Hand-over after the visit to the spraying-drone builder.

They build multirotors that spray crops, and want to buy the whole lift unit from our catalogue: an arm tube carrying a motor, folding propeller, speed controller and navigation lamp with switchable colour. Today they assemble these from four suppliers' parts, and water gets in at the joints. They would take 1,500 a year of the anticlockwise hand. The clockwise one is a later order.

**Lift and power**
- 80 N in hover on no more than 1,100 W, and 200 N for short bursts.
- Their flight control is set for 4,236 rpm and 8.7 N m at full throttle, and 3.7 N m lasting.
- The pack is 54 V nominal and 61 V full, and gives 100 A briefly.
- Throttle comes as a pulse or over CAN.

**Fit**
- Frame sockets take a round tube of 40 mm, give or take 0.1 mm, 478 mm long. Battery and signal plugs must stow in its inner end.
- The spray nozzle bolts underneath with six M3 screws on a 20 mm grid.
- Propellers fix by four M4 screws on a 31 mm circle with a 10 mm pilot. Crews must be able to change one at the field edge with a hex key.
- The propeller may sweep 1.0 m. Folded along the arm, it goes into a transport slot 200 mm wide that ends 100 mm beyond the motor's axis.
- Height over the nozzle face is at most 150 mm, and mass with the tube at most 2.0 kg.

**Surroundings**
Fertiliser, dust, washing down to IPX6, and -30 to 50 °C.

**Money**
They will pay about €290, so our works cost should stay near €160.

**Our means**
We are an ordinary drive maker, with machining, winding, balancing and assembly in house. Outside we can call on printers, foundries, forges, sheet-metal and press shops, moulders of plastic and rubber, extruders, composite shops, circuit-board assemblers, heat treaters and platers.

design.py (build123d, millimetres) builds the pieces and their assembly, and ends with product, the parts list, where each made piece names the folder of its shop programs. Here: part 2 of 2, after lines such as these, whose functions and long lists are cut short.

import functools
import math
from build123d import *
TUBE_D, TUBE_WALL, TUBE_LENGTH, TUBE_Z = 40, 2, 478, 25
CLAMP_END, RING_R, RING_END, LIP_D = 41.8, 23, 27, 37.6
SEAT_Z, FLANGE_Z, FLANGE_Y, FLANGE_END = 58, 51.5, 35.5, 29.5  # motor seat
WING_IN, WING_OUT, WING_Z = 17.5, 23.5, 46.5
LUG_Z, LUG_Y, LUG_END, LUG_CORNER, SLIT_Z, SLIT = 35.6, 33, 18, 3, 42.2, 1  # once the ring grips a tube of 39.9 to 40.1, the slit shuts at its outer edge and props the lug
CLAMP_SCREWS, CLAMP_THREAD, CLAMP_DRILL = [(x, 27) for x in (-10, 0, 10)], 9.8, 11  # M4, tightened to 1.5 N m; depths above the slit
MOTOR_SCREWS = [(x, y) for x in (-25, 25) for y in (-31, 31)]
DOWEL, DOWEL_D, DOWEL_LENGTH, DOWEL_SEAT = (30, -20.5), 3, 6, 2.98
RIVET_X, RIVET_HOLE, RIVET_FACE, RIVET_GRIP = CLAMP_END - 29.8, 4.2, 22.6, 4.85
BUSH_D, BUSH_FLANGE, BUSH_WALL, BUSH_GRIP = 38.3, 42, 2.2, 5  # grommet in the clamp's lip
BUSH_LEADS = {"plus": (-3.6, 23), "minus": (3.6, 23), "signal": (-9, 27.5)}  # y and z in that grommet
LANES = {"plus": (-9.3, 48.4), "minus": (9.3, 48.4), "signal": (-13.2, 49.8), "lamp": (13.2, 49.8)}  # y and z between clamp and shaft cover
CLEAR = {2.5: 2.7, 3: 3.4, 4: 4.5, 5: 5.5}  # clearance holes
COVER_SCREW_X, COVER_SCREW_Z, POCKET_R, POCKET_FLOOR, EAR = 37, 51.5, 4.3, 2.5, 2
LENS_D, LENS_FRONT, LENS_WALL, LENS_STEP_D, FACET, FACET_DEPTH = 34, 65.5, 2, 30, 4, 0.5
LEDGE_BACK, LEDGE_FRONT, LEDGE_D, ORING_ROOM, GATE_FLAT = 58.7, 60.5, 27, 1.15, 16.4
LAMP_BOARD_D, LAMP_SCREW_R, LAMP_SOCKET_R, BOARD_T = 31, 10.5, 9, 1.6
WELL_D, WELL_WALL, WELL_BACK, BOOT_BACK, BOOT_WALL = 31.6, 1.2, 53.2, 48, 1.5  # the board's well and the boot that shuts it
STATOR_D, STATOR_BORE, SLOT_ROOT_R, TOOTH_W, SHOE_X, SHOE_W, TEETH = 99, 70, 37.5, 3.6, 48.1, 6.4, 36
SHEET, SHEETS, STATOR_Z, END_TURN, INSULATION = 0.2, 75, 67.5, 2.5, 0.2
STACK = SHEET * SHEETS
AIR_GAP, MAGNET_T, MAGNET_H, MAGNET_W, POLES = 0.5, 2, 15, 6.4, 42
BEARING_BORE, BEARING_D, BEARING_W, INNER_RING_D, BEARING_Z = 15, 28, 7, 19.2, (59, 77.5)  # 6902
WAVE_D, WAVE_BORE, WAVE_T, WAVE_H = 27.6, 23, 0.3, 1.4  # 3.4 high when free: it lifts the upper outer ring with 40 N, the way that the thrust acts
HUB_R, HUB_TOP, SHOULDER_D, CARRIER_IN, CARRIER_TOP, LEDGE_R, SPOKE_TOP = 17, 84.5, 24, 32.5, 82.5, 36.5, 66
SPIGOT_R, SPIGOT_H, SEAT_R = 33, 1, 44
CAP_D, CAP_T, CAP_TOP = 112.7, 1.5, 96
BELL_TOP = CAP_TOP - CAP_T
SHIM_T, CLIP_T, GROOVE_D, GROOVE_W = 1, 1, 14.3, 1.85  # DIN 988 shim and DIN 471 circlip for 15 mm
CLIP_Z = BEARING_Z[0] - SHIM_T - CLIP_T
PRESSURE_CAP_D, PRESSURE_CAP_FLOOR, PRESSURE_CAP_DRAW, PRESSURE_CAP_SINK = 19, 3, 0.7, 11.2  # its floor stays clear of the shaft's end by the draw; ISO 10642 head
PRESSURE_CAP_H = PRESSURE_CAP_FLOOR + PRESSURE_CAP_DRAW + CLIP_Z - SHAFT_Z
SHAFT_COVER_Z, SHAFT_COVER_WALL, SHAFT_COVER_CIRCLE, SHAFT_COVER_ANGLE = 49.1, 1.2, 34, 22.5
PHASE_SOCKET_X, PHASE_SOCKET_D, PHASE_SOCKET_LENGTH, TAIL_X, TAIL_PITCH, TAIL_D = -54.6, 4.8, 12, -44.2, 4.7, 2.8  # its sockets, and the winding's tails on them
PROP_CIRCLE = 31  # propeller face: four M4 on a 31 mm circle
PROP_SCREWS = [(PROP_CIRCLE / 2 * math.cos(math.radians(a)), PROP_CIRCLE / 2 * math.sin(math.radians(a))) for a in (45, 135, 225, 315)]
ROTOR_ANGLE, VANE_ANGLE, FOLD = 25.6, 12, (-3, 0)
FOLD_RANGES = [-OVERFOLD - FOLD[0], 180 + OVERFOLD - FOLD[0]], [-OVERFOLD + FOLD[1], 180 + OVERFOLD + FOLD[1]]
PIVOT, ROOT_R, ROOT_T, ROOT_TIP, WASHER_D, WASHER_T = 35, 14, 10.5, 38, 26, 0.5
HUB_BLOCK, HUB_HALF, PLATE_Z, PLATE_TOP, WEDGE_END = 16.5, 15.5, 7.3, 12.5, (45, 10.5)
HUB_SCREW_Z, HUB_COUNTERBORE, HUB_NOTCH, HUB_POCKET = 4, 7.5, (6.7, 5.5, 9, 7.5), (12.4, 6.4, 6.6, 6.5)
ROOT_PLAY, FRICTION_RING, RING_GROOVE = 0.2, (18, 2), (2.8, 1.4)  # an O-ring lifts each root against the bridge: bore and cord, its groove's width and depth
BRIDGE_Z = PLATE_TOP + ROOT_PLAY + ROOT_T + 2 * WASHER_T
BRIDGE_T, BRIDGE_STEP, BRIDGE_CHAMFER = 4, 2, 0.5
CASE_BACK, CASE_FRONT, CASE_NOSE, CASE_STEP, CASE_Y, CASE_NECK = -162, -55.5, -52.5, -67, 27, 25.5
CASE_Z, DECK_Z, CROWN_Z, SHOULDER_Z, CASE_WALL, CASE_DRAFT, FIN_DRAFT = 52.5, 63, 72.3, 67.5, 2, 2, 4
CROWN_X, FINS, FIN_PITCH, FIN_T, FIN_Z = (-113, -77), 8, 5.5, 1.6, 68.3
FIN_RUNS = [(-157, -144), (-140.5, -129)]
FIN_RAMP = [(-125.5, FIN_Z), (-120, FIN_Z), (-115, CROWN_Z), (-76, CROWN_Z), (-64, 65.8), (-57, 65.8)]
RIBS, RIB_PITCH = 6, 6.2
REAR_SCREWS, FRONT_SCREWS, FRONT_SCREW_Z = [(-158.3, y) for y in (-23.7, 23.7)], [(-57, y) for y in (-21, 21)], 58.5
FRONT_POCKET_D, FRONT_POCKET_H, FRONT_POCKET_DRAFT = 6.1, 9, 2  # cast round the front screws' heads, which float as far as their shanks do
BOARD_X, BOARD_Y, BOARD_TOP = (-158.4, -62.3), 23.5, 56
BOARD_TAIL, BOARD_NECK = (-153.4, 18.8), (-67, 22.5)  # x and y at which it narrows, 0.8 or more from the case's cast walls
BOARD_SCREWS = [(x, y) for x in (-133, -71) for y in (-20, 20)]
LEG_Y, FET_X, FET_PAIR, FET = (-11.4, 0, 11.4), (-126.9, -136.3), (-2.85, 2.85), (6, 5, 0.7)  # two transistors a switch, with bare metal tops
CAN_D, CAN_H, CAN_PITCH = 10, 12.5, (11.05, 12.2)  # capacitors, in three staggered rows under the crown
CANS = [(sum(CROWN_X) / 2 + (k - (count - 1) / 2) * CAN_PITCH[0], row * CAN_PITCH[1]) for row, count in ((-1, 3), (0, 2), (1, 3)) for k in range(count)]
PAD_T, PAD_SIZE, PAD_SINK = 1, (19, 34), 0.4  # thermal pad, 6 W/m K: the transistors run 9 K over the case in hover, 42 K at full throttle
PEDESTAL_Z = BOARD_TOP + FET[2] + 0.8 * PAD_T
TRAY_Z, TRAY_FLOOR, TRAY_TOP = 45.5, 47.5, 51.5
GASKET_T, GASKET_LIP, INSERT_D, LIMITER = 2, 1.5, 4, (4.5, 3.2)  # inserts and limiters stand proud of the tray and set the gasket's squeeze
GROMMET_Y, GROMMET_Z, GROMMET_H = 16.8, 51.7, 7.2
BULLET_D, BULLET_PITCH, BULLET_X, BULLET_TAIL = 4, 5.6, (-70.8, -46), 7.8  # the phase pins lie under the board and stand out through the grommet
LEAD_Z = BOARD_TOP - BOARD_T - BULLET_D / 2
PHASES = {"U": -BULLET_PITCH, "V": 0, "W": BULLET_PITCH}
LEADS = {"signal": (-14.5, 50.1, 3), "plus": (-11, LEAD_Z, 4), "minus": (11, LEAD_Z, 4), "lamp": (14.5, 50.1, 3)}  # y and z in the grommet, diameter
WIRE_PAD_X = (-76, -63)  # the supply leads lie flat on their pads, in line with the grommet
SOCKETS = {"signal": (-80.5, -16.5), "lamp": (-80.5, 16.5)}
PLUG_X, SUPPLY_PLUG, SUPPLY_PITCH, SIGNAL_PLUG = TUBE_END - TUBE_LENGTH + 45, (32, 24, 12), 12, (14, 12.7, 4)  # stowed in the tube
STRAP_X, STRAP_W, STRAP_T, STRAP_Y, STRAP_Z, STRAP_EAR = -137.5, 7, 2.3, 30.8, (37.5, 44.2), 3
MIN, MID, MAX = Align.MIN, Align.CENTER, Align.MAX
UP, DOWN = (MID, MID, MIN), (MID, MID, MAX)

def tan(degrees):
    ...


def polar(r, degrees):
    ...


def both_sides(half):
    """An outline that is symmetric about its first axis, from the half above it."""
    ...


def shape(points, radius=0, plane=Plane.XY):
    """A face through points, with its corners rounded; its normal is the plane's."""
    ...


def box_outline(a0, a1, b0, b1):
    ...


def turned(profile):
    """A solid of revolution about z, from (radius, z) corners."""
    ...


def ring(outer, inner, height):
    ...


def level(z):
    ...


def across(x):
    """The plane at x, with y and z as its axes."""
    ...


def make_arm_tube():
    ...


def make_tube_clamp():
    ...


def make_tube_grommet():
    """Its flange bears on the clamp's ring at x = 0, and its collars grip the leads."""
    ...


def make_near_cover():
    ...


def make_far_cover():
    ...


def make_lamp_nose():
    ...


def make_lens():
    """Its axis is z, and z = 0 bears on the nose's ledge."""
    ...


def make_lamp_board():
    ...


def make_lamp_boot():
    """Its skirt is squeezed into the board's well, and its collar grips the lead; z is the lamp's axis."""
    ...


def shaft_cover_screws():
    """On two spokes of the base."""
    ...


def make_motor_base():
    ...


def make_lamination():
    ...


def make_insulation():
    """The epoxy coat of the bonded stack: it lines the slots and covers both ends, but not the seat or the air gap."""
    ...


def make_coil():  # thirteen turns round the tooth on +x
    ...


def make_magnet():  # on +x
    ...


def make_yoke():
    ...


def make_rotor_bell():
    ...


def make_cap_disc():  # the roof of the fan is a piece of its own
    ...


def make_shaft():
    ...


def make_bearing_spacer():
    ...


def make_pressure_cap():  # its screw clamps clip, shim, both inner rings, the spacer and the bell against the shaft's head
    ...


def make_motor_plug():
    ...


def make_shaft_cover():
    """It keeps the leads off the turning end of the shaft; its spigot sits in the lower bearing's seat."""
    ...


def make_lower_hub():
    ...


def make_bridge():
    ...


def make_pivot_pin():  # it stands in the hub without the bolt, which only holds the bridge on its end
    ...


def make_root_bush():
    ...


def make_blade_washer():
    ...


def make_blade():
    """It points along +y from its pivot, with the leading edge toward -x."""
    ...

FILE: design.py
# ================================================================ controller
def case_plan():
    half = [(CASE_FRONT, GROMMET_Y + 0.3), (CASE_NOSE, 18.2), (CASE_NOSE, CASE_NECK - 2), (CASE_NOSE - 2, CASE_NECK), (CASE_STEP + 1.5, CASE_NECK), (CASE_STEP, CASE_Y), (CASE_BACK + 6.5, CASE_Y),
            (CASE_BACK + 5.5, CASE_Y + 0.6), (CASE_BACK + 1.5, CASE_Y + 0.6), (CASE_BACK, CASE_Y - 1)]
    return both_sides(half)


def case_room():
    """The room inside case and tray, clear of the four corner screws."""
    wall = CASE_WALL + 0.4
    return both_sides([(CASE_FRONT - wall, GROMMET_Y + 0.1), (-61.3, GROMMET_Y + 0.1), (-61.3, CASE_NECK - 1.8), (CASE_STEP + 0.5, CASE_NECK - 1.8), (CASE_STEP - 0.5, CASE_Y - wall), (-154.6, CASE_Y - wall), (-154.6, 20), (CASE_BACK + wall, 20)])


def grommet_outline(grow=0):
    return box_outline(-GROMMET_Y - grow, GROMMET_Y + grow, GROMMET_Z - GROMMET_H / 2 - grow, GROMMET_Z + GROMMET_H / 2 + grow)


def grommet_notch():
    """The seat of the grommet, widest at the seam."""
    low, high, lean = GROMMET_Z - GROMMET_H / 2, GROMMET_Z + GROMMET_H / 2, 0.2
    return [(lean - GROMMET_Y, low), (GROMMET_Y - lean, low), (GROMMET_Y, CASE_Z - 0.2), (GROMMET_Y - lean, high), (lean - GROMMET_Y, high), (-GROMMET_Y, CASE_Z - 0.2)]


def tapered(width, centre, z0, z1):
    """The section of a fin that is width thick at its top, z1."""
    foot = width / 2 + (z1 - z0) * tan(FIN_DRAFT)
    return [(centre - foot, z0), (centre + foot, z0), (centre + width / 2, z1), (centre - width / 2, z1)]


@functools.cache
def case_casting(stock=0):
    """The controller's case before it is machined; stock lies on the board's bosses."""
    root, roof = DECK_Z - 0.5, DECK_Z - CASE_WALL
    crown_y = (FINS - 1) * FIN_PITCH / 2 + FIN_T / 2
    side = CASE_Y - (root - CASE_Z) * tan(CASE_DRAFT)
    with BuildPart() as fins:
        for k in range(FINS):
            extrude(shape(tapered(FIN_T - 0.2, (k - (FINS - 1) / 2) * FIN_PITCH, root, CROWN_Z), plane=across(CASE_BACK)), CASE_FRONT - CASE_BACK)
        with BuildSketch(Plane.XZ):
            for a, b in FIN_RUNS:
                add(shape([(a - 0.6, root), (b + 1.2, root), (b + 0.6, FIN_Z - 1.2), (b - 0.6, FIN_Z), (a + 0.6, FIN_Z), (a, FIN_Z - 0.7)]))
            add(shape([(FIN_RAMP[0][0] - 0.7, root), (FIN_RAMP[-1][0] + 0.5, root), *FIN_RAMP[::-1]]))
        extrude(amount=CASE_Y, both=True, mode=Mode.INTERSECT)
    with BuildPart() as ribs:
        for k in range(RIBS):
            extrude(shape(tapered(FIN_T - 0.2, sum(CROWN_X) / 2 + (k - (RIBS - 1) / 2) * RIB_PITCH, SHOULDER_Z - 0.5, CROWN_Z), plane=Plane.XZ), CASE_Y, both=True)
        extrude(shape([(-side + 0.5, SHOULDER_Z - 0.5), (side - 0.5, SHOULDER_Z - 0.5), (crown_y + 1.5, CROWN_Z), (-crown_y - 1.5, CROWN_Z)], plane=across(CASE_BACK)), 120, mode=Mode.INTERSECT)
    with BuildPart() as case:
        extrude(shape(case_plan(), plane=level(CASE_Z)), DECK_Z - CASE_Z, taper=CASE_DRAFT)
        extrude(shape(box_outline(CROWN_X[0] - 0.8, CROWN_X[1] + 0.8, -side, side), plane=level(root)), SHOULDER_Z - root, taper=CASE_DRAFT)
        extrude(shape(box_outline(CROWN_X[0] - 0.4, CROWN_X[1] + 0.4, -crown_y - 0.5, crown_y + 0.5), plane=level(SHOULDER_Z - 0.5)), CROWN_Z - SHOULDER_Z + 0.5, taper=FIN_DRAFT)
        add(fins.part)
        add(ribs.part)
        for way in (1, -1):  # low beads along the edges of the deck
            for a, b, y, high in ((-157, -149, 22.8, 1.6), (-147, -116, 23.8, 0.8), (-73, -61.5, 23, 1.6)):
                extrude(shape(box_outline(a, b, way * y - 0.9, way * y + 0.9), plane=level(root)), 0.5 + high, taper=8)
        extrude(shape(case_room(), plane=level(CASE_Z)), roof - CASE_Z, taper=3, mode=Mode.SUBTRACT)
        extrude(shape(box_outline(CROWN_X[0] + 0.6, CROWN_X[1] - 0.6, -24, 24), 1, level(roof)), SHOULDER_Z - 1.8 - roof, taper=FIN_DRAFT, mode=Mode.SUBTRACT)
        extrude(shape(box_outline(CROWN_X[0] + 1.1, CROWN_X[1] - 1.1, 1.5 - crown_y, crown_y - 1.5), 1, level(SHOULDER_Z - 1.8)), CROWN_Z - SHOULDER_Z, taper=FIN_DRAFT, mode=Mode.SUBTRACT)
        with BuildSketch(level(PEDESTAL_Z - PAD_SINK)):  # pedestal over the transistors
            with Locations((sum(FET_X) / 2, 0)):
                RectangleRounded(PAD_SIZE[0] + 2.8, PAD_SIZE[1] + 2.8, 4)
        extrude(amount=roof + 0.5 - PEDESTAL_Z + PAD_SINK, taper=-6)
        with Locations(*[(x, y, BOARD_TOP - stock) for x, y in BOARD_SCREWS]):
            Cone(2.5, 2.9, roof + 0.5 - BOARD_TOP + stock, align=UP)
        extrude(shape(grommet_notch(), plane=across(-59)), 5, mode=Mode.SUBTRACT)
        with Locations(*[(x, y, FRONT_SCREW_Z) for x, y in FRONT_SCREWS]):
            Cone(FRONT_POCKET_D / 2, FRONT_POCKET_D / 2 + FRONT_POCKET_H * tan(FRONT_POCKET_DRAFT), FRONT_POCKET_H, align=UP, mode=Mode.SUBTRACT)
    return case.part


def thermal_seat():
    with BuildSketch() as seat:
        with Locations((sum(FET_X) / 2, 0)):
            RectangleRounded(PAD_SIZE[0] + 0.3, PAD_SIZE[1] + 0.3, 3.15)
    return seat.sketch


def make_controller_case():
    with BuildPart() as case:
        add(case_casting())
        extrude(level(PEDESTAL_Z) * thermal_seat(), -PAD_SINK, mode=Mode.SUBTRACT)
        with Locations(*FRONT_SCREWS):
            Cylinder(CLEAR[3] / 2, FRONT_SCREW_Z, align=UP, mode=Mode.SUBTRACT)
        with Locations(*[(x, y, CASE_Z) for x, y in REAR_SCREWS]):
            Cylinder(1.5, 6, align=UP, mode=Mode.SUBTRACT)  # M3
            Cylinder(1.25, 7.5, align=UP, mode=Mode.SUBTRACT)
        with Locations(*[(x, y, BOARD_TOP) for x, y in BOARD_SCREWS]):
            Cylinder(1.25, 5.1, align=UP, mode=Mode.SUBTRACT)  # M2.5
            Cylinder(1.025, 5.8, align=UP, mode=Mode.SUBTRACT)
    return case.part


def make_case_gasket():
    with BuildPart() as gasket:
        with BuildSketch():
            add(shape(case_plan()))
            add(offset(shape(case_room()), -GASKET_LIP, kind=Kind.INTERSECTION, mode=Mode.PRIVATE), mode=Mode.SUBTRACT)
            add(shape(box_outline(-65, -50, -GROMMET_Y, GROMMET_Y)), mode=Mode.SUBTRACT)
            for places, d, way in ((REAR_SCREWS, LIMITER[0], -1), (FRONT_SCREWS, INSERT_D, 1)):  # it passes inside the screws
                for x, y in places:
                    add(shape(box_outline(x - way * d / 2, x + way * 9, y - math.copysign(d / 2, y), y + math.copysign(9, y)), d / 2), mode=Mode.SUBTRACT)
        extrude(amount=GASKET_T)
    return gasket.part


@functools.cache
def make_controller_tray():
    part = level(TRAY_FLOOR)
    with BuildPart() as tray:
        extrude(shape(case_plan(), plane=part), TRAY_TOP - TRAY_FLOOR, taper=1)
        extrude(shape(case_plan(), plane=part), TRAY_Z - TRAY_FLOOR, taper=1)
        with BuildSketch(part):  # ears for the strap
            with Locations((STRAP_X, 0)):
                SlotCenterToCenter(2 * STRAP_Y, STRAP_W, rotation=90)
        extrude(amount=-STRAP_EAR, taper=1)
        with BuildPart(mode=Mode.PRIVATE) as saddles:
            for x in (STRAP_X - 2.5, STRAP_X + 2.5, -63):
                extrude(shape(box_outline(x - 0.95, x + 0.95, -18.6, 18.6), plane=level(TRAY_Z + 0.5)), -11, taper=1)
            with Locations(across(-100) * Pos(0, TUBE_Z)):
                Cylinder(TUBE_D / 2, 150, mode=Mode.SUBTRACT)
        extrude(shape(box_outline(STRAP_X - STRAP_W, STRAP_X + STRAP_W, 2 - CASE_Y, CASE_Y - 2), plane=level(TRAY_Z)), -3, taper=-5, mode=Mode.SUBTRACT)
        add(saddles.part)
        for side in (1, -1):  # arms that the rear cover screws hold down
            with BuildPart():
                plan = shape(box_outline(CASE_NOSE - 4, -COVER_SCREW_X + 5, side * WING_OUT, side * (WING_OUT + EAR)), plane=part)
                extrude(plan, 8, taper=0.6)
                extrude(plan, TRAY_Z - TRAY_FLOOR, taper=0.6)
                extrude(shape([(CASE_NOSE - 5, 50.5), (-44, 50.5), (-43.5, 56), (CASE_NOSE - 5, 56)], plane=Plane.XZ), 30, both=True, mode=Mode.SUBTRACT)
                with BuildSketch(Plane.XZ):
                    with Locations((-COVER_SCREW_X, COVER_SCREW_Z)):
                        Circle(CLEAR[3] / 2)
                        add(shape([(-CLEAR[3] / 2, 0), (CLEAR[3] / 2, 0), (CLEAR[3] / 2 + 0.1, 5), (-CLEAR[3] / 2 - 0.1, 5)]))
                extrude(amount=30, both=True, mode=Mode.SUBTRACT)
        extrude(shape(case_room(), plane=level(TRAY_TOP)), TRAY_FLOOR - TRAY_TOP, taper=1, mode=Mode.SUBTRACT)
        extrude(shape(grommet_notch(), plane=across(-59)), 5, mode=Mode.SUBTRACT)
        with Locations(*[(x, y, TRAY_FLOOR) for x, y in FRONT_SCREWS]):
            Cylinder(INSERT_D / 2, TRAY_TOP - TRAY_FLOOR, align=UP, mode=Mode.SUBTRACT)
        with Locations(*REAR_SCREWS):
            Cylinder(LIMITER[0] / 2, TRAY_TOP, align=UP, mode=Mode.SUBTRACT)
        with Locations((STRAP_X, -STRAP_Y), (STRAP_X, STRAP_Y)):
            Cylinder(CLEAR[3] / 2, TRAY_TOP, align=UP, mode=Mode.SUBTRACT)
    return tray.part


def make_grommet():
    back = CASE_FRONT - CASE_WALL - 0.5
    with BuildPart() as grommet:
        extrude(shape(grommet_outline(0.3), 0.4, across(back)), CASE_FRONT - back + 0.5)
        extrude(shape(box_outline(0.3 - GROMMET_Y, GROMMET_Y - 0.3, GROMMET_Z - 4.1, GROMMET_Z + 4.8), 0.5, across(back)), -1.5)
        with Locations(across(back)):
            for y, z, d in [*LEADS.values(), *[(y, LEAD_Z, BULLET_D) for y in PHASES.values()]]:
                with Locations((y, z)):
                    Cylinder(d / 2, 12, mode=Mode.SUBTRACT)
    return grommet.part


def make_controller_board():
    with BuildPart() as board:
        (back, front), (tail_x, tail_y), (neck_x, neck_y) = BOARD_X, BOARD_TAIL, BOARD_NECK
        half = [(front, neck_y), (neck_x + 2, neck_y), (neck_x - 1, BOARD_Y), (tail_x, BOARD_Y), (tail_x, tail_y), (back, tail_y)]
        extrude(shape(both_sides(half), 1), BOARD_T)
        with Locations(*BOARD_SCREWS):
            Hole(CLEAR[2.5] / 2)
    return board.part


def make_thermal_pad():
    with BuildPart() as pad:
        with BuildSketch():
            RectangleRounded(*PAD_SIZE, 3)
        extrude(amount=PAD_T)
    return pad.part


def strap_section():
    low, high = STRAP_Z
    r, outer, reach = TUBE_D / 2, TUBE_D / 2 + STRAP_T, STRAP_Y + STRAP_W / 2
    y, z = polar(outer, -18)
    with BuildSketch() as section:
        with BuildLine():
            Polyline((y, TUBE_Z + z), (STRAP_Y - STRAP_W / 2, low), (reach, low), (reach, high), (r + 2, high), (r, TUBE_Z + 8), (r, TUBE_Z))
            ThreePointArc((r, TUBE_Z), (0, TUBE_Z - r), (-r, TUBE_Z))
            Polyline((-r, TUBE_Z), (-r, TUBE_Z + 8), (-r - 2, high), (-reach, high), (-reach, low), (STRAP_W / 2 - STRAP_Y, low), (-y, TUBE_Z + z))
            ThreePointArc((-y, TUBE_Z + z), (0, TUBE_Z - outer), (y, TUBE_Z + z))
        make_face()
    return section.sketch


def make_strap():
    with BuildPart() as strap:
        extrude(across(0) * strap_section(), STRAP_W / 2, both=True)
        with BuildSketch():
            SlotCenterToCenter(2 * STRAP_Y - 0.4, STRAP_W + 0.2, rotation=90)
        extrude(amount=STRAP_Z[1], mode=Mode.INTERSECT)
        with Locations((0, -STRAP_Y, STRAP_Z[1]), (0, STRAP_Y, STRAP_Z[1])):
            Cylinder(1.5, STRAP_Z[1] - STRAP_Z[0], align=DOWN, mode=Mode.SUBTRACT)  # M3
    return strap.part


# ================================================================ bought parts
def make_screw(d, length, button=False):
    """ISO 4762, or ISO 7380 with button."""
    head, key = {2.5: (4.5, 2), 3: (5.5, 2.5), 4: (7, 3), 5: (8.5, 4)}[d]
    high = 0.55 * d if button else d
    crown = [(0.95 * d, 0), (0.95 * d, 0.08 * d), (0.8 * d, 0.3 * d), (0.42 * d, high)] if button else [(head / 2, 0), (head / 2, 0.9 * d), (head / 2 - 0.1 * d, high)]
    with BuildPart() as screw:
        add(turned([(0, -length), (0.39 * d, -length), (d / 2, 0.12 * d - length), (d / 2, 0), *crown, (0, high)]))
        with BuildSketch(level(high)):
            RegularPolygon({3: 2, 5: 3}[d] / 2 if button else key / 2, 6, major_radius=False)
        extrude(amount=-0.55 * high, mode=Mode.SUBTRACT)
    return screw.part


def make_shaft_screw():
    """ISO 10642 M5 x 12."""
    with BuildPart() as screw:
        add(turned([(0, -12), (2, -12), (2.5, -11.5), (2.5, -3.1), (PRESSURE_CAP_SINK / 2, 0), (0, 0)]))
        with BuildSketch():
            RegularPolygon(1.5, 6, major_radius=False)
        extrude(amount=-2, mode=Mode.SUBTRACT)
    return screw.part


def make_wave_washer():
    """Three waves, at its working height."""
    wave = (WAVE_H - WAVE_T) / 2
    edges = [Edge.make_spline([(*polar(d / 2, a), wave + wave * math.cos(math.radians(3 * a))) for a in range(0, 360, 10)], periodic=True) for d in (WAVE_BORE, WAVE_D)]
    with BuildPart() as washer:
        extrude(Face.make_surface_from_curves(*edges), WAVE_T, dir=(0, 0, 1))
    return washer.part


def make_lens_screw():
    with BuildPart() as screw:
        add(turned([(0, -6.5), (0.2, -6.5), (1.1, -4.75), (1.1, 0), (2.1, 0), (2.1, 1.05), (1.4, 1.8), (0, 1.8)]))
    return screw.part


def make_rivet():
    """A 4 x 10 blind rivet as set, with its broken mandrel."""
    back = -RIVET_GRIP
    with BuildPart() as rivet:
        add(turned([(0, 0.5), (1.2, 0.5), (1.2, 1.7), (2.7, 1.4), (4.2, 0.6), (4.2, 0), (2, 0), (2, back), (2.7, back - 0.6), (2.9, back - 1.6), (2.2, back - 4), (1.6, back - 5.6), (0, back - 5.6)]))
    return rivet.part


def make_circlip():
    """DIN 471 15 x 1, sprung into its groove."""
    inner = GROOVE_D / 2
    with BuildPart() as clip:
        with BuildSketch():
            with Locations((0, 0.45)):
                Circle(inner + 1.75)
            with Locations((-3.35, -0.6 * inner), (3.35, -0.6 * inner)):
                Rectangle(3.4, inner + 3.6, align=(MID, MAX))
            Circle(inner + 3.6, mode=Mode.INTERSECT)
            Circle(inner, mode=Mode.SUBTRACT)
            Rectangle(3.3, inner + 7, align=(MID, MAX), mode=Mode.SUBTRACT)
            with Locations((-3.35, -8.4), (3.35, -8.4)):
                Circle(0.85, mode=Mode.SUBTRACT)
        extrude(amount=CLIP_T)
    return clip.part


def make_outer_ring():
    inner, shield, outer = INNER_RING_D / 2, BEARING_D / 2 - 2.1, BEARING_D / 2
    with BuildPart() as race:
        add(turned([(inner, 0.3), (shield, 0.3), (shield, 0), (outer, 0), (outer, BEARING_W), (shield, BEARING_W), (shield, BEARING_W - 0.3), (inner, BEARING_W - 0.3)]))
    return race.part


def make_dowel():
    r = DOWEL_D / 2
    with BuildPart() as dowel:
        add(turned([(0, 0), (r - 0.3, 0), (r, 0.3), (r, DOWEL_LENGTH - 0.3), (r - 0.3, DOWEL_LENGTH), (0, DOWEL_LENGTH)]))
    return dowel.part


def make_o_ring(bore, cord):
    with BuildPart() as o_ring:
        Torus((bore + cord) / 2, cord / 2)
    return o_ring.part


def make_transistor():
    with BuildPart() as transistor:
        Box(*FET, align=UP)
    return transistor.part


def make_capacitor():
    with BuildPart() as capacitor:
        Cylinder(CAN_D / 2, CAN_H, align=UP)
        fillet(capacitor.edges().sort_by(Axis.Z)[-1], 0.7)
        Box(CAN_D + 0.3, CAN_D + 0.3, 2, align=UP)
    return capacitor.part


def make_phase_pin():
    """A 4 mm bullet pin along x, whose tail is flat on top for its pad."""
    back, tip = BULLET_X
    with BuildPart() as pin:
        with Locations(across(back)):
            Cylinder(BULLET_D / 2, tip - back, align=UP)
        chamfer(pin.edges().sort_by(Axis.X)[-1], 0.7)
        with Locations((back, 0)):
            Box(BULLET_TAIL, BULLET_D, BULLET_D / 2, align=(MIN, MID, MIN))
    return pin.part


def make_phase_socket():
    with BuildPart() as socket:
        with Locations(across(PHASE_SOCKET_X)):
            Cylinder(PHASE_SOCKET_D / 2, PHASE_SOCKET_LENGTH, align=UP)
            Cylinder(BULLET_D / 2, BULLET_X[1] - PHASE_SOCKET_X + 0.8, align=UP, mode=Mode.SUBTRACT)
    return socket.part


def make_supply_plug():
    """XT120, keyed by two cut corners; its leads enter at x = 0."""
    length, width, height = SUPPLY_PLUG
    y, z = width / 2, height / 2
    with BuildPart() as plug:
        extrude(shape([(-y, -z), (y - 2.5, -z), (y, 2.5 - z), (y, z - 2.5), (y - 2.5, z), (-y, z)], plane=across(0)), -length)
        with Locations(across(-length) * Pos(-SUPPLY_PITCH / 2, 0), across(-length) * Pos(SUPPLY_PITCH / 2, 0)):
            Cylinder(2.5, 10, align=UP, mode=Mode.SUBTRACT)
    return plug.part


def make_signal_plug():
    """Five ways at 2.54 mm, with a keying rib; its lead enters at x = 0."""
    length, width, height = SIGNAL_PLUG
    with BuildPart() as plug:
        Box(length, width, height, align=(MAX, MID, MID))
        with Locations((-length, 2.54, height / 2)):
            Box(7, 1, 0.8, align=(MIN, MID, MIN))
        with Locations(across(-length)):
            with GridLocations(2.54, 0, 5, 1):
                Box(1, 1, 6, align=UP, mode=Mode.SUBTRACT)
    return plug.part


if __name__ == "__main__":
    rotor = Rot(0, 0, ROTOR_ANGLE)
    prop = rotor * Pos(0, 0, CAP_TOP)
    lamp = Location(across(0)) * Pos(0, TUBE_Z) * Rot(0, 0, -90)
    flip = Rot(180, 0, 0)
    outward = {side: Rot(-90 * side, 0, 0) for side in (-1, 1)}
    lamination, coil, magnet, blade, washer = make_lamination(), make_coil(), make_magnet(), make_blade(), make_blade_washer()
    inner_ring, outer_ring, rivet, transistor, capacitor = ring(INNER_RING_D, BEARING_BORE, BEARING_W), make_outer_ring(), make_rivet(), make_transistor(), make_capacitor()
    m25x6, m3x10, m4x12 = make_screw(2.5, 6), make_screw(3, 10), make_screw(4, 12)
    plug_z = TUBE_Z - math.sqrt((TUBE_D / 2 - TUBE_WALL) ** 2 - SUPPLY_PLUG[1] ** 2 / 4) + SUPPLY_PLUG[2] / 2
    signal_z = plug_z + SUPPLY_PLUG[2]
    root_z = BRIDGE_Z - WASHER_T - ROOT_T / 2
    assembly = Compound(children=[
        Pos(0, 0, 0) * make_tube_clamp(),  # Tube clamp-1
        Pos(0, 0, TUBE_Z) * make_arm_tube(),  # Arm tube-1
        *[Pos(x, y, LUG_Z) * flip * make_screw(4, 16) for x, y in CLAMP_SCREWS],  # Clamp screw with thread lock
        *[Pos(RIVET_X, side * RIVET_FACE, TUBE_Z) * outward[side] * rivet for side in (-1, 1)],  # Tube rivet
        Pos(RING_END, 0, TUBE_Z) * make_tube_grommet(),  # Tube grommet-1
        Pos(0, 0, 0) * make_near_cover(),  # Near cover-1
        Pos(0, 0, 0) * make_far_cover(),  # Far cover-1
        Pos(0, 0, 0) * make_lamp_nose(),  # Lamp nose-1
        *[Pos(x, side * (WING_OUT + EAR + POCKET_FLOOR), COVER_SCREW_Z) * outward[side] * m3x10 for side in (-1, 1) for x in (-COVER_SCREW_X, COVER_SCREW_X)],  # Cover screw with nylon patch
        lamp * Pos(0, 0, LEDGE_FRONT) * make_lens(),  # Lamp lens-1
        lamp * Pos(0, 0, LEDGE_FRONT + ORING_ROOM / 2) * make_o_ring(LENS_STEP_D, 1.5),  # Lens O-ring-1
        lamp * Pos(0, 0, LEDGE_BACK - BOARD_T) * make_lamp_board(),  # Lamp board-1
        *[lamp * Pos(y, 0, LEDGE_BACK - BOARD_T) * flip * make_lens_screw() for y in (-LAMP_SCREW_R, LAMP_SCREW_R)],  # Lens screw
        lamp * make_lamp_boot(),  # Lamp boot-1
        Pos(0, 0, 0) * make_motor_base(),  # Motor base-1
        Pos(*DOWEL, SEAT_Z - DOWEL_LENGTH / 2) * make_dowel(),  # Dowel-1
        *[Pos(x, y, FLANGE_Z) * flip * m4x12 for x, y in MOTOR_SCREWS],  # Motor screw with thread lock
        *[Pos(0, 0, STATOR_Z + k * SHEET) * lamination for k in range(SHEETS)],  # Stator lamination
        Pos(0, 0, STATOR_Z) * make_insulation(),  # Stator insulation-1
        *[Rot(0, 0, k * 360 / TEETH) * Pos(0, 0, STATOR_Z + STACK / 2) * coil for k in range(TEETH)],  # Stator coil
        Pos(0, 0, 0) * make_motor_plug(),  # Motor plug-1
        *[Pos(0, y, LEAD_Z) * make_phase_socket() for y in PHASES.values()],  # Phase socket
        *[Pos(0, 0, z) * outer_ring for z in BEARING_Z],  # Bearing outer ring
        *[Pos(0, 0, z) * inner_ring for z in BEARING_Z],  # Bearing inner ring
        Pos(0, 0, BEARING_Z[0] + BEARING_W) * make_bearing_spacer(),  # Bearing spacer-1
        Pos(0, 0, BEARING_Z[1] - WAVE_H) * make_wave_washer(),  # Wave spring washer-1
        rotor * make_shaft(),  # Rotor shaft-1
        rotor * make_rotor_bell(),  # Rotor bell-1
        rotor * make_yoke(),  # Rotor yoke-1
        *[rotor * Rot(0, 0, k * 360 / POLES) * Pos(0, 0, STATOR_Z) * magnet for k in range(POLES)],  # Rotor magnet
        rotor * Pos(0, 0, BELL_TOP) * make_cap_disc(),  # Cap disc-1
        Pos(0, 0, CLIP_Z + CLIP_T) * ring(21, BEARING_BORE + 0.1, SHIM_T),  # Shim-1
        Pos(0, 0, CLIP_Z) * make_circlip(),  # Circlip-1
        Pos(0, 0, CLIP_Z - PRESSURE_CAP_H) * make_pressure_cap(),  # Pressure cap-1
        Pos(0, 0, CLIP_Z - PRESSURE_CAP_H) * flip * make_shaft_screw(),  # Shaft screw with thread lock-1
        Pos(0, 0, 0) * make_shaft_cover(),  # Shaft cover-1
        *[Pos(x, y, SEAT_Z - SPIGOT_H - SHAFT_COVER_WALL) * flip * m25x6 for x, y in shaft_cover_screws()],  # Shaft cover screw with thread lock
        prop * make_lower_hub(),  # Lower hub-1
        *[prop * Pos(x, y, HUB_SCREW_Z) * m4x12 for x, y in PROP_SCREWS],  # Hub screw with nylon patch
        *[prop * Pos(x, 0) * make_pivot_pin() for x in (-PIVOT, PIVOT)],  # Pivot pin
        *[prop * Pos(x, 0, PLATE_TOP + (ROOT_PLAY - RING_GROOVE[1]) / 2) * make_o_ring(*FRICTION_RING) for x in (-PIVOT, PIVOT)],  # Friction O-ring
        *[prop * Pos(x, 0, z) * washer for z in (PLATE_TOP + ROOT_PLAY, BRIDGE_Z - WASHER_T) for x in (-PIVOT, PIVOT)],  # Blade washer
        *[prop * Pos(x, 0, root_z) * Rot(0, 0, fold) * blade for x, fold in zip((-PIVOT, PIVOT), FOLD)],  # Propeller blade
        *[prop * Pos(x, 0, root_z) * make_root_bush() for x in (-PIVOT, PIVOT)],  # Root bush
        prop * Pos(0, 0, BRIDGE_Z) * make_bridge(),  # Bridge-1
        *[prop * Pos(x, 0, BRIDGE_Z + BRIDGE_T) * ring(9, 4.3, 0.8) for x in (-PIVOT, PIVOT)],  # Bolt washer
        *[prop * Pos(x, 0, BRIDGE_Z + BRIDGE_T + 0.8) * m4x12 for x in (-PIVOT, PIVOT)],  # Pivot bolt with thread lock
        Pos(0, 0, 0) * make_controller_case(),  # Controller case-1
        Pos(0, 0, 0) * make_controller_tray(),  # Controller tray-1
        Pos(0, 0, (TRAY_TOP + CASE_Z - GASKET_T) / 2) * make_case_gasket(),  # Case gasket-1
        Pos(0, 0, 0) * make_grommet(),  # Grommet-1
        Pos(0, 0, BOARD_TOP - BOARD_T) * make_controller_board(),  # Controller board-1
        *[Pos(x, y + side, BOARD_TOP) * transistor for y in LEG_Y for x in FET_X for side in FET_PAIR],  # Power transistor
        *[Pos(x, y, BOARD_TOP) * capacitor for x, y in CANS],  # Bus capacitor
        *[Pos(0, y, LEAD_Z) * make_phase_pin() for y in PHASES.values()],  # Phase pin
        Pos(sum(FET_X) / 2, 0, BOARD_TOP + FET[2]) * make_thermal_pad(),  # Thermal pad-1
        *[Pos(x, y, BOARD_TOP - BOARD_T) * flip * m25x6 for x, y in BOARD_SCREWS],  # Board screw with thread lock
        *[Pos(x, y, CASE_Z) * turned(box_outline(1.5, INSERT_D / 2, TRAY_FLOOR - CASE_Z, 0)) for x, y in FRONT_SCREWS],  # Tray insert
        *[Pos(x, y, TRAY_Z) * ring(*LIMITER, CASE_Z - TRAY_Z) for x, y in REAR_SCREWS],  # Tray limiter
        *[Pos(x, y, FRONT_SCREW_Z) * m3x10 for x, y in FRONT_SCREWS],  # Front case screw with thread lock
        *[Pos(x, y, TRAY_Z) * flip * make_screw(3, 12, button=True) for x, y in REAR_SCREWS],  # Rear case screw with thread lock
        Pos(STRAP_X, 0, 0) * make_strap(),  # Strap-1
        *[Pos(STRAP_X, y, TRAY_FLOOR) * m3x10 for y in (-STRAP_Y, STRAP_Y)],  # Strap screw with thread lock
        Pos(PLUG_X, 0, plug_z) * make_supply_plug(),  # Supply plug-1

        Pos(PLUG_X, 0, signal_z) * make_signal_plug(),  # Signal plug-1
    ])

    def copies(name, count):
        return [f"{name}-{k + 1}" for k in range(count)]

    def made(name, material, finish, **more):
        return {name: {"folder": name.lower().replace(" ", "_"), "material": material, "finish": finish, **more}}

    def put(names, way, travel):
        return {"put": [names] if isinstance(names, str) else names, "from": list(way), "travel": travel}

    def cable(d, finish, points):
        return {"d": d, "finish": finish, "through": [["frame", list(at), list(way)] for at, way in points]}

    def lead(name, finish, before, after):
        """A lead that passes the grommet, and runs on straight beside the motor's plug."""
        y, z, d = LEADS[name]
        return cable(d, finish, [*before, *[((x, y, z), (1, 0, 0)) for x in (CASE_FRONT - 6, CASE_FRONT + 0.5, -CLAMP_END)], *after])

    def from_pad(name):
        return [((WIRE_PAD_X[0] + 2, *LEADS[name][:2]), (1, 0, 0))]

    def from_socket(name):
        x, y = SOCKETS[name]
        return [((x + 3, y, LEAD_Z), (1, 0, 0))]

    def tail(k):
        """One end of the winding's delta, from its socket up to the coils."""
        return cable(TAIL_D, "red rubber", [((TAIL_X, k * TAIL_PITCH, z), (0, 0, 1)) for z in (LEAD_Z + PHASE_SOCKET_D / 2, STATOR_Z - END_TURN)])

    def over_the_clamp(name, end):
        return [((x, *LANES[name]), (1, 0, 0)) for x in (-16, 0, end)]

    def to_the_lamp():
        return [*over_the_clamp("lamp", RING_END - 1.5), ((36, LANES["lamp"][0], 37), (0.1, -0.1, -1)), *[((x, LAMP_SOCKET_R, TUBE_Z), (1, 0, 0)) for x in (BOOT_BACK - BOOT_WALL, LEDGE_BACK - BOARD_T - 3)]]

    def down_the_tube(name, plug):
        """Over the clamp, round through the tube's grommet and back along the bore."""
        (lane, high), (y, z), face = LANES[name], BUSH_LEADS[name], RING_END + BUSH_WALL
        return [*over_the_clamp(name, face), ((face + (high - z) / 2, (lane + y) / 2, (high + z) / 2), (0, y - lane, z - high)), ((face, y, z), (-1, 0, 0)), ((face - BUSH_GRIP - 2, y, z), (-1, 0, 0)),
                ((-200, 0.7 * y, z - 4), (-1, 0, 0)), ((PLUG_X + 45, *plug), (-1, 0, 0)), ((PLUG_X, *plug), (-1, 0, 0))]

    up, down, ahead, behind = (0, 0, 1), (0, 0, -1), (1, 0, 0), (-1, 0, 0)
    sheets, coils, magnets = copies("Stator lamination", SHEETS), copies("Stator coil", TEETH), copies("Rotor magnet", POLES)
    pivots = [list((prop * Pos(x, 0, root_z)).position) for x in (-PIVOT, PIVOT)]
    alloy, anodised, white = "aluminium 6061-T6", "#1d1d1f anodised", "white plastic"
    product = {
        "name": "UAV propulsion arm with folding propeller",
        "yearly": 1500,
        "part_of": "spraying multirotor",
        "stands": False,
        "mounted": ["Arm tube-1"],
        "pieces": {
            **made("Tube clamp", alloy, anodised),
            **made("Tube grommet", "silicone", "black rubber"),
            **made("Near cover", "PC-ABS", white),
            **made("Far cover", "PC-ABS", white),
            **made("Lamp nose", "PC-ABS", white),
            **made("Lamp lens", "PC", "clear"),
            **made("Lamp board", "FR4", "white plastic"),
            **made("Lamp boot", "silicone", "black rubber"),
            **made("Motor base", alloy, anodised),
            **made("Stator lamination", "electrical steel M270-35A", "steel"),
            **made("Motor plug", "PA6-GF30", "black plastic"),
            **made("Bearing spacer", "stainless steel 303", "stainless steel"),
            **made("Rotor shaft", "stainless steel 420", "stainless steel"),
            **made("Rotor bell", alloy, anodised),
            **made("Rotor yoke", "structural steel S355", "nickel"),
            **made("Cap disc", "aluminium 5052-H32", anodised),
            **made("Pressure cap", "stainless steel 303", "stainless steel"),
            **made("Shaft cover", "PA6-GF30", "black plastic"),
            **made("Lower hub", "aluminium 7075-T6", anodised),
            **made("Bridge", "aluminium 7075-T6", anodised),
            **made("Pivot pin", "stainless steel 420", "stainless steel"),
            **made("Root bush", "phosphor bronze", "bronze"),
            **made("Blade washer", "acetal (POM)", "black plastic"),
            **made("Propeller blade", "PA6-GF30", "#4a4a4c plastic"),
            **made("Controller case", "aluminium A380", "black paint"),
            **made("Controller tray", "PA6-GF30", "black plastic"),
            **made("Controller board", "FR4", "green plastic"),
            **made("Case gasket", "foam", "black rubber"),  # closed-cell silicone sponge
            **made("Grommet", "silicone", "black rubber"),
            **made("Thermal pad", "silicone", "blue rubber"),
            **made("Strap", alloy, anodised),
            "Arm tube": {"bought": "roll-wrapped carbon fibre tube 40 x 36 x 478, twill, gloss", "material": "carbon fibre", "finish": "#161616 paint", "grams": 177},  # drilled through the clamp's rivet holes at assembly
            "Stator insulation": {"bought": "epoxy resin for slot insulation, class H, 0.2 mm coat", "material": "epoxy", "finish": "green plastic", "grams": 6},
            "Stator coil": {"bought": "enamelled copper winding wire 2 x 0.65 mm, 200 C, 13 turns", "material": "copper", "finish": "#8a2a1a paint", "grams": 3.4},
            "Phase socket": {"bought": "bullet socket 4 mm, gold plated, 70 A, 120 A briefly", "material": "brass", "finish": "gold", "grams": 0.9},
            "Phase pin": {"bought": "sprung bullet pin 4 mm with a flat solder tail, gold plated, 70 A, 120 A briefly", "material": "brass", "finish": "gold", "grams": 2.6},
            "Wave spring washer": {"bought": "wave spring washer for bearing 6001, 27.6 x 23 x 0.3, 40 N", "material": "spring steel", "finish": "bright steel", "grams": 0.43, "flexible": True},  # 6902 has the same outside
            "Rotor magnet": {"bought": "arc magnet N48SH 15 x 6.4 x 2, nickel plated", "material": "neodymium", "finish": "nickel", "grams": 1.45},
            "Bearing outer ring": {"bought": "BEARING 6902"},  # sealed, clearance C3
            "Bearing inner ring": {"bought": "BEARING 6902"},
            "Shim": {"bought": "shim ring 15 x 21 x 1, steel, DIN 988", "material": "spring steel", "finish": "steel", "grams": 1.3},
            "Circlip": {"bought": "shaft circlip DIN 471 15 x 1", "material": "spring steel", "finish": "blackened spring steel", "grams": 0.7},
            "Tube rivet": {"bought": "stainless blind rivet 4 x 10, dome, A2, grip 4.5 to 6.5", "material": "stainless steel", "finish": "stainless steel", "grams": 1.7, "set": True},
            "Power transistor": {"bought": "MOSFET BSC040N10NS5SC, 100 V 140 A, 5 x 6, cooled from both sides", "material": "epoxy", "finish": "black plastic", "grams": 0.1},
            "Bus capacitor": {"bought": "hybrid polymer capacitor 82 uF 80 V, 4 A ripple at 125 C, 10 x 12.5", "material": "aluminium", "finish": "aluminium", "grams": 1.7},
            "Supply plug": {"bought": "battery plug XT120, keyed, 500 V, 60 A, 120 A briefly", "material": "nylon", "finish": "yellow plastic", "grams": 11},
            "Signal plug": {"bought": "crimp plug, five ways at 2.54 mm, keyed", "material": "nylon", "finish": "black plastic", "grams": 1},
            "Lens O-ring": {"bought": "ORING 30x1.5", "material": "silicone"},  # 50 Shore A, soft enough for a lens on two screws
            "Friction O-ring": {"bought": "ORING 18x2"},
            "Dowel": {"bought": "ISO2338 3x6"},
            "Tray insert": {"bought": "INSERT M3x5"},
            "Tray limiter": {"bought": "knurled compression limiter for M3, 7 long, bore 3.2, outside 4.5, brass", "material": "brass", "finish": "brass", "grams": 0.4},
            "Bolt washer": {"bought": "ISO7089 M4", "finish": "stainless steel"},
            "Lens screw": {"bought": "TAPPING 2.2x6.5", "finish": "stainless steel"},
            "Clamp screw with thread lock": {"bought": "ISO4762 M4x16", "finish": "stainless steel"},
            "Motor screw with thread lock": {"bought": "ISO4762 M4x12", "finish": "stainless steel"},
            "Hub screw with nylon patch": {"bought": "ISO4762 M4x12", "finish": "black zinc steel"},  # four new ones are packed with each propeller
            "Pivot bolt with thread lock": {"bought": "ISO4762 M4x12", "finish": "stainless steel"},
            "Shaft screw with thread lock": {"bought": "ISO10642 M5x12", "finish": "stainless steel"},
            "Shaft cover screw with thread lock": {"bought": "ISO4762 M2.5x6", "finish": "stainless steel"},
            "Cover screw with nylon patch": {"bought": "ISO4762 M3x10", "finish": "black zinc steel"},
            "Front case screw with thread lock": {"bought": "ISO4762 M3x10", "finish": "black zinc steel"},
            "Rear case screw with thread lock": {"bought": "ISO7380 M3x12", "finish": "stainless steel"},
            "Strap screw with thread lock": {"bought": "ISO4762 M3x10", "finish": "stainless steel"},
            "Board screw with thread lock": {"bought": "ISO4762 M2.5x6", "finish": "stainless steel"},
        },
        "bodies": {
            "frame": ["Tube clamp-1"],
            "rotor": ["Rotor shaft-1", "Rotor bell-1", "Rotor yoke-1", *magnets, "Cap disc-1", *copies("Bearing inner ring", 2), "Bearing spacer-1", "Shim-1", "Circlip-1", "Pressure cap-1",
                      "Shaft screw with thread lock-1", "Lower hub-1", *copies("Hub screw with nylon patch", 4), *copies("Pivot pin", 2), *copies("Friction O-ring", 2), *copies("Blade washer", 4), "Bridge-1",
                      *copies("Bolt washer", 2), *copies("Pivot bolt with thread lock", 2)],
            "left blade": ["Propeller blade-1", "Root bush-1"],
            "right blade": ["Propeller blade-2", "Root bush-2"],
        },
        "joins": [
            ["Arm tube-1", "Tube clamp-1", "clamp"], ["Strap-1", "Arm tube-1", "clamp"], ["Dowel-1", "Motor base-1", "press"], ["Tube grommet-1", "Tube clamp-1", "press"], ["Lamp boot-1", "Lamp nose-1", "press"],
            *[[upper, lower, "glue"] for lower, upper in zip(sheets, sheets[1:])], *[[name, "Motor base-1", "glue"] for name in sheets[:-3]],
            ["Stator insulation-1", sheets[-1], "glue"], *[[name, "Stator insulation-1", "tie"] for name in coils],
            ["Motor plug-1", "Motor base-1", "glue"], *[[name, "Motor plug-1", "glue"] for name in copies("Phase socket", 3)], ["Bearing outer ring-1", "Motor base-1", "press"],
            ["Rotor shaft-1", "Rotor bell-1", "press"], ["Rotor yoke-1", "Rotor bell-1", "press"], ["Cap disc-1", "Rotor bell-1", "glue"], *[[name, "Rotor yoke-1", "glue"] for name in magnets],
            *[[name, "Lower hub-1", "press"] for name in copies("Pivot pin", 2)], *[[f"Propeller blade-{k}", f"Root bush-{k}", "overmould"] for k in (1, 2)],
            ["Circlip-1", "Rotor shaft-1", "snap"],
            *[[name, "Controller tray-1", "press"] for name in copies("Tray insert", 2) + copies("Tray limiter", 2)],  # they are set with heat
            *[[name, "Controller board-1", "solder"] for name in copies("Power transistor", 12) + copies("Bus capacitor", len(CANS)) + copies("Phase pin", 3)],
        ],
        "joints": [
            {"name": "rotor", "type": "hinge", "on": "frame", "moves": "rotor", "at": [0, 0, HUB_TOP], "axis": [0, 0, 1]},
            # the friction O-rings press the washers on the roots: 160 N, about 0.6 N m
            {"name": "left fold", "type": "hinge", "on": "rotor", "moves": "left blade", "at": pivots[0], "axis": [0, 0, 1], "range": FOLD_RANGES[0], "holds_by": ["Blade washer-1", "Propeller blade-1"]},
            {"name": "right fold", "type": "hinge", "on": "rotor", "moves": "right blade", "at": pivots[1], "axis": [0, 0, -1], "range": FOLD_RANGES[1], "holds_by": ["Blade washer-2", "Propeller blade-2"]},
        ],
        "stops": [{"joint": joint, "at": at, "between": [f"Propeller blade-{k + 1}", "Lower hub-1"]} for k, joint in enumerate(("left fold", "right fold")) for at in FOLD_RANGES[k]],
        # direct drive, 120 rpm/V: 1,100 W lasting, 8.7 N m and 4,236 rpm at full throttle; the angle is estimated from the phase currents
        # the controller starts softly, over 0.55 s, so that the blades swing open without striking their posts
        "drives": [{"joint": "rotor", "by": [sheets[SHEETS // 2], "Rotor yoke-1"], "rated": 3.7, "peak": 8.7, "speed": 4236 * 6, "brake": False}],
        "carries": [{"on": ["Lower hub-1"], "newtons": 223, "way": [0, 0, 1]}],  # at full speed the blades also pull against each other through hub and bridge, with 3.9 kN
        # Rails: the aircraft's pack, 44 to 61 V, 20 A lasting and 100 A briefly, on the red and black 12 AWG leads and a 120 A plug; eight cans bear 32 A of ripple, of which
        #   hover asks 23 A. 12 V 1 A from the board's converter, for the gate drivers; the lamp takes it through 33 ohms and a resettable fuse, so that a short there draws
        #   0.36 A at most. 3.3 V 0.2 A from its regulator, for the processor, the shunt amplifiers, the optocoupler and CAN.
        # Motor: the board's three half bridges (100 V, 2 x 140 A), 46 A lasting and 109 A briefly, by three layers of copper, three bullet pins, the motor's plug and the winding's
        #   own 4 mm2 tails. Lamp: three low-side switches, by a four-core lead with a keyed plug at each end.
        # Sensors: three shunts, the bus divider and a thermistor, all on the board. There is no brake, encoder or stop button.
        # Throttle: an opto-coupled pulse with a return of its own, or CAN, whose ground has a fusible 100 ohms, on the five-core lead; the bridge is cut one second after it is lost.
        # Protection: the shunts cut the bridge on overcurrent, braking is limited to 65 V, and a diode takes the spikes. There is no fuse in a lift unit; the pack and its
        #   protection are the aircraft's.
        "cables": [
            lead("plus", "red rubber", from_pad("plus"), down_the_tube("plus", (-SUPPLY_PITCH / 2, plug_z))),
            lead("minus", "black rubber", from_pad("minus"), down_the_tube("minus", (SUPPLY_PITCH / 2, plug_z))),
            lead("signal", "grey rubber", from_socket("signal"), down_the_tube("signal", (0, signal_z))),
            lead("lamp", "black rubber", from_socket("lamp"), to_the_lamp()),
            *[tail(k) for k in (-1, 0, 1)],
        ],
        "order": [
            # the stack is baked into a block, coated, wound in delta, varnished and flash tested before it meets the base
            {"group": "core", "steps": [
                {"put": [sheets[0]]},
                *[put(name, up, 5) for name in sheets[1:]],
                {"put": ["Stator insulation-1"], "in_place": "poured"},
                *[{"put": [name], "in_place": "wound"} for name in coils]]},
            {"group": "stator", "steps": [
                {"put": ["Motor base-1"]},
                put("@core", up, 25),
                put("Motor plug-1", down, 12),
                put(copies("Phase socket", 3), behind, 15),
                put(["Bearing outer ring-1", "Bearing inner ring-1"], down, 12),
                put("Bearing spacer-1", up, 25),
                put("Wave spring washer-1", up, 12),
                put(["Bearing outer ring-2", "Bearing inner ring-2"], up, 12),
                put("Dowel-1", down, 8)]},
            # the finished bell is balanced to G6.3 in two planes, with putty in its groove and between the magnets' lower ends
            {"group": "bell", "steps": [
                {"put": ["Rotor bell-1"]},
                put("Rotor shaft-1", up, 42),
                put("Rotor yoke-1", down, 32),
                put(magnets, down, 30),
                put("Cap disc-1", up, 10)]},
            {"group": "motor", "steps": [
                {"put": ["@stator"]},
                put("@bell", up, 35),
                put("Shim-1", down, 10),
                put("Circlip-1", down, 10),
                put("Pressure cap-1", down, 10),
                put("Shaft screw with thread lock-1", down, 15),
                put("Shaft cover-1", down, 12),
                put(copies("Shaft cover screw with thread lock", 2), down, 12)]},
            {"group": "board", "steps": [
                {"put": ["Controller board-1"]},
                put(copies("Power transistor", 12), up, 10),
                put(copies("Bus capacitor", len(CANS)), up, 15),
                put(copies("Phase pin", 3), down, 10),
                put("Thermal pad-1", up, 15),
                put("Grommet-1", ahead, 18)]},
            {"group": "tray", "steps": [{"put": ["Controller tray-1"]}, put(copies("Tray insert", 2), up, 10), put(copies("Tray limiter", 2), up, 12), put("Case gasket-1", up, 10)]},
            {"group": "controller", "steps": [
                {"put": ["Controller case-1"]},
                put("@board", down, 20),
                put(copies("Board screw with thread lock", 4), down, 12),
                put("@tray", down, 15),
                put(copies("Rear case screw with thread lock", 2), down, 15),
                put(copies("Front case screw with thread lock", 2), up, 20)]},
            {"group": "lamp", "steps": [
                {"put": ["Lamp nose-1"]},
                put("Lens O-ring-1", ahead, 8),
                put("Lamp lens-1", ahead, 10),
                put("Lamp board-1", behind, 30),
                put(copies("Lens screw", 2), behind, 30),
                put("Lamp boot-1", behind, 30)]},
            # the controller is plugged into the motor in the open, and the leads are laid under the base before the clamp comes
            {"group": "drive", "steps": [{"put": ["@motor"]}, put("@controller", behind, 30)]},
            *[{"group": name, "steps": [{"put": [f"Root bush-{k + 1}"]}, put(f"Propeller blade-{k + 1}", up, 15)]} for k, name in enumerate(("left blade", "right blade"))],  # moulded round the bush
            # the blades are a pair of like moment; the propeller is balanced open on its pilot, to 5 g mm, with putty in the hub's pockets
            {"group": "propeller", "steps": [
                {"put": ["Lower hub-1"]},
                put(copies("Pivot pin", 2), down, 30),
                put(copies("Friction O-ring", 2), up, 20),
                put(["Blade washer-1", "Blade washer-2"], up, 20),
                put("@left blade", up, 40),
                put("@right blade", up, 40),
                put(["Blade washer-3", "Blade washer-4"], up, 10),
                put("Bridge-1", up, 10),
                put(copies("Bolt washer", 2), up, 5),
                put(copies("Pivot bolt with thread lock", 2), up, 20)]},
            {"put": ["Tube clamp-1"]},
            put("@drive", up, 25),
            put(copies("Motor screw with thread lock", 4), down, 20),
            put("Arm tube-1", behind, 200),
            put("Supply plug-1", ahead, TUBE_LENGTH + 40),
            put("Signal plug-1", ahead, TUBE_LENGTH + 40),
            put("Tube grommet-1", ahead, 25),
            put(copies("Clamp screw with thread lock", 3), down, 25),
            put("Tube rivet-1", (0, -1, 0), 20),
            put("Tube rivet-2", (0, 1, 0), 20),
            put("Strap-1", down, 45),
            put(copies("Strap screw with thread lock", 2), up, 30),
            put("@lamp", ahead, 25),
            put("Near cover-1", (0, -1, 0), 60),
            put("Far cover-1", (0, 1, 0), 60),
            put(["Cover screw with nylon patch-1", "Cover screw with nylon patch-2"], (0, -1, 0), 30),
            put(["Cover screw with nylon patch-3", "Cover screw with nylon patch-4"], (0, 1, 0), 30),
            put("@propeller", up, 15),
            put(copies("Hub screw with nylon patch", 4), up, 35),
        ],
        "show": [
            {"light": True, "seconds": 0.5},
            {"move": {"rotor": 120, "left fold": 90 - FOLD[0], "right fold": 90 + FOLD[1]}, "seconds": 1.5},
            {"move": {"rotor": 1920}, "seconds": 4, "steady": True},
        ],
        "spec": {"grams": 1697, "volts": 54, "watts": 1100, "ip": 6, "use": "aircraft, outdoor", "celsius": [-30, 50], "rpm": 4236,
                 "mates": [["Rotor bell-1", f"PCD {PROP_CIRCLE}"]], "loads": [{"joint": "rotor", "newton_metres": 8.7}]},
    }
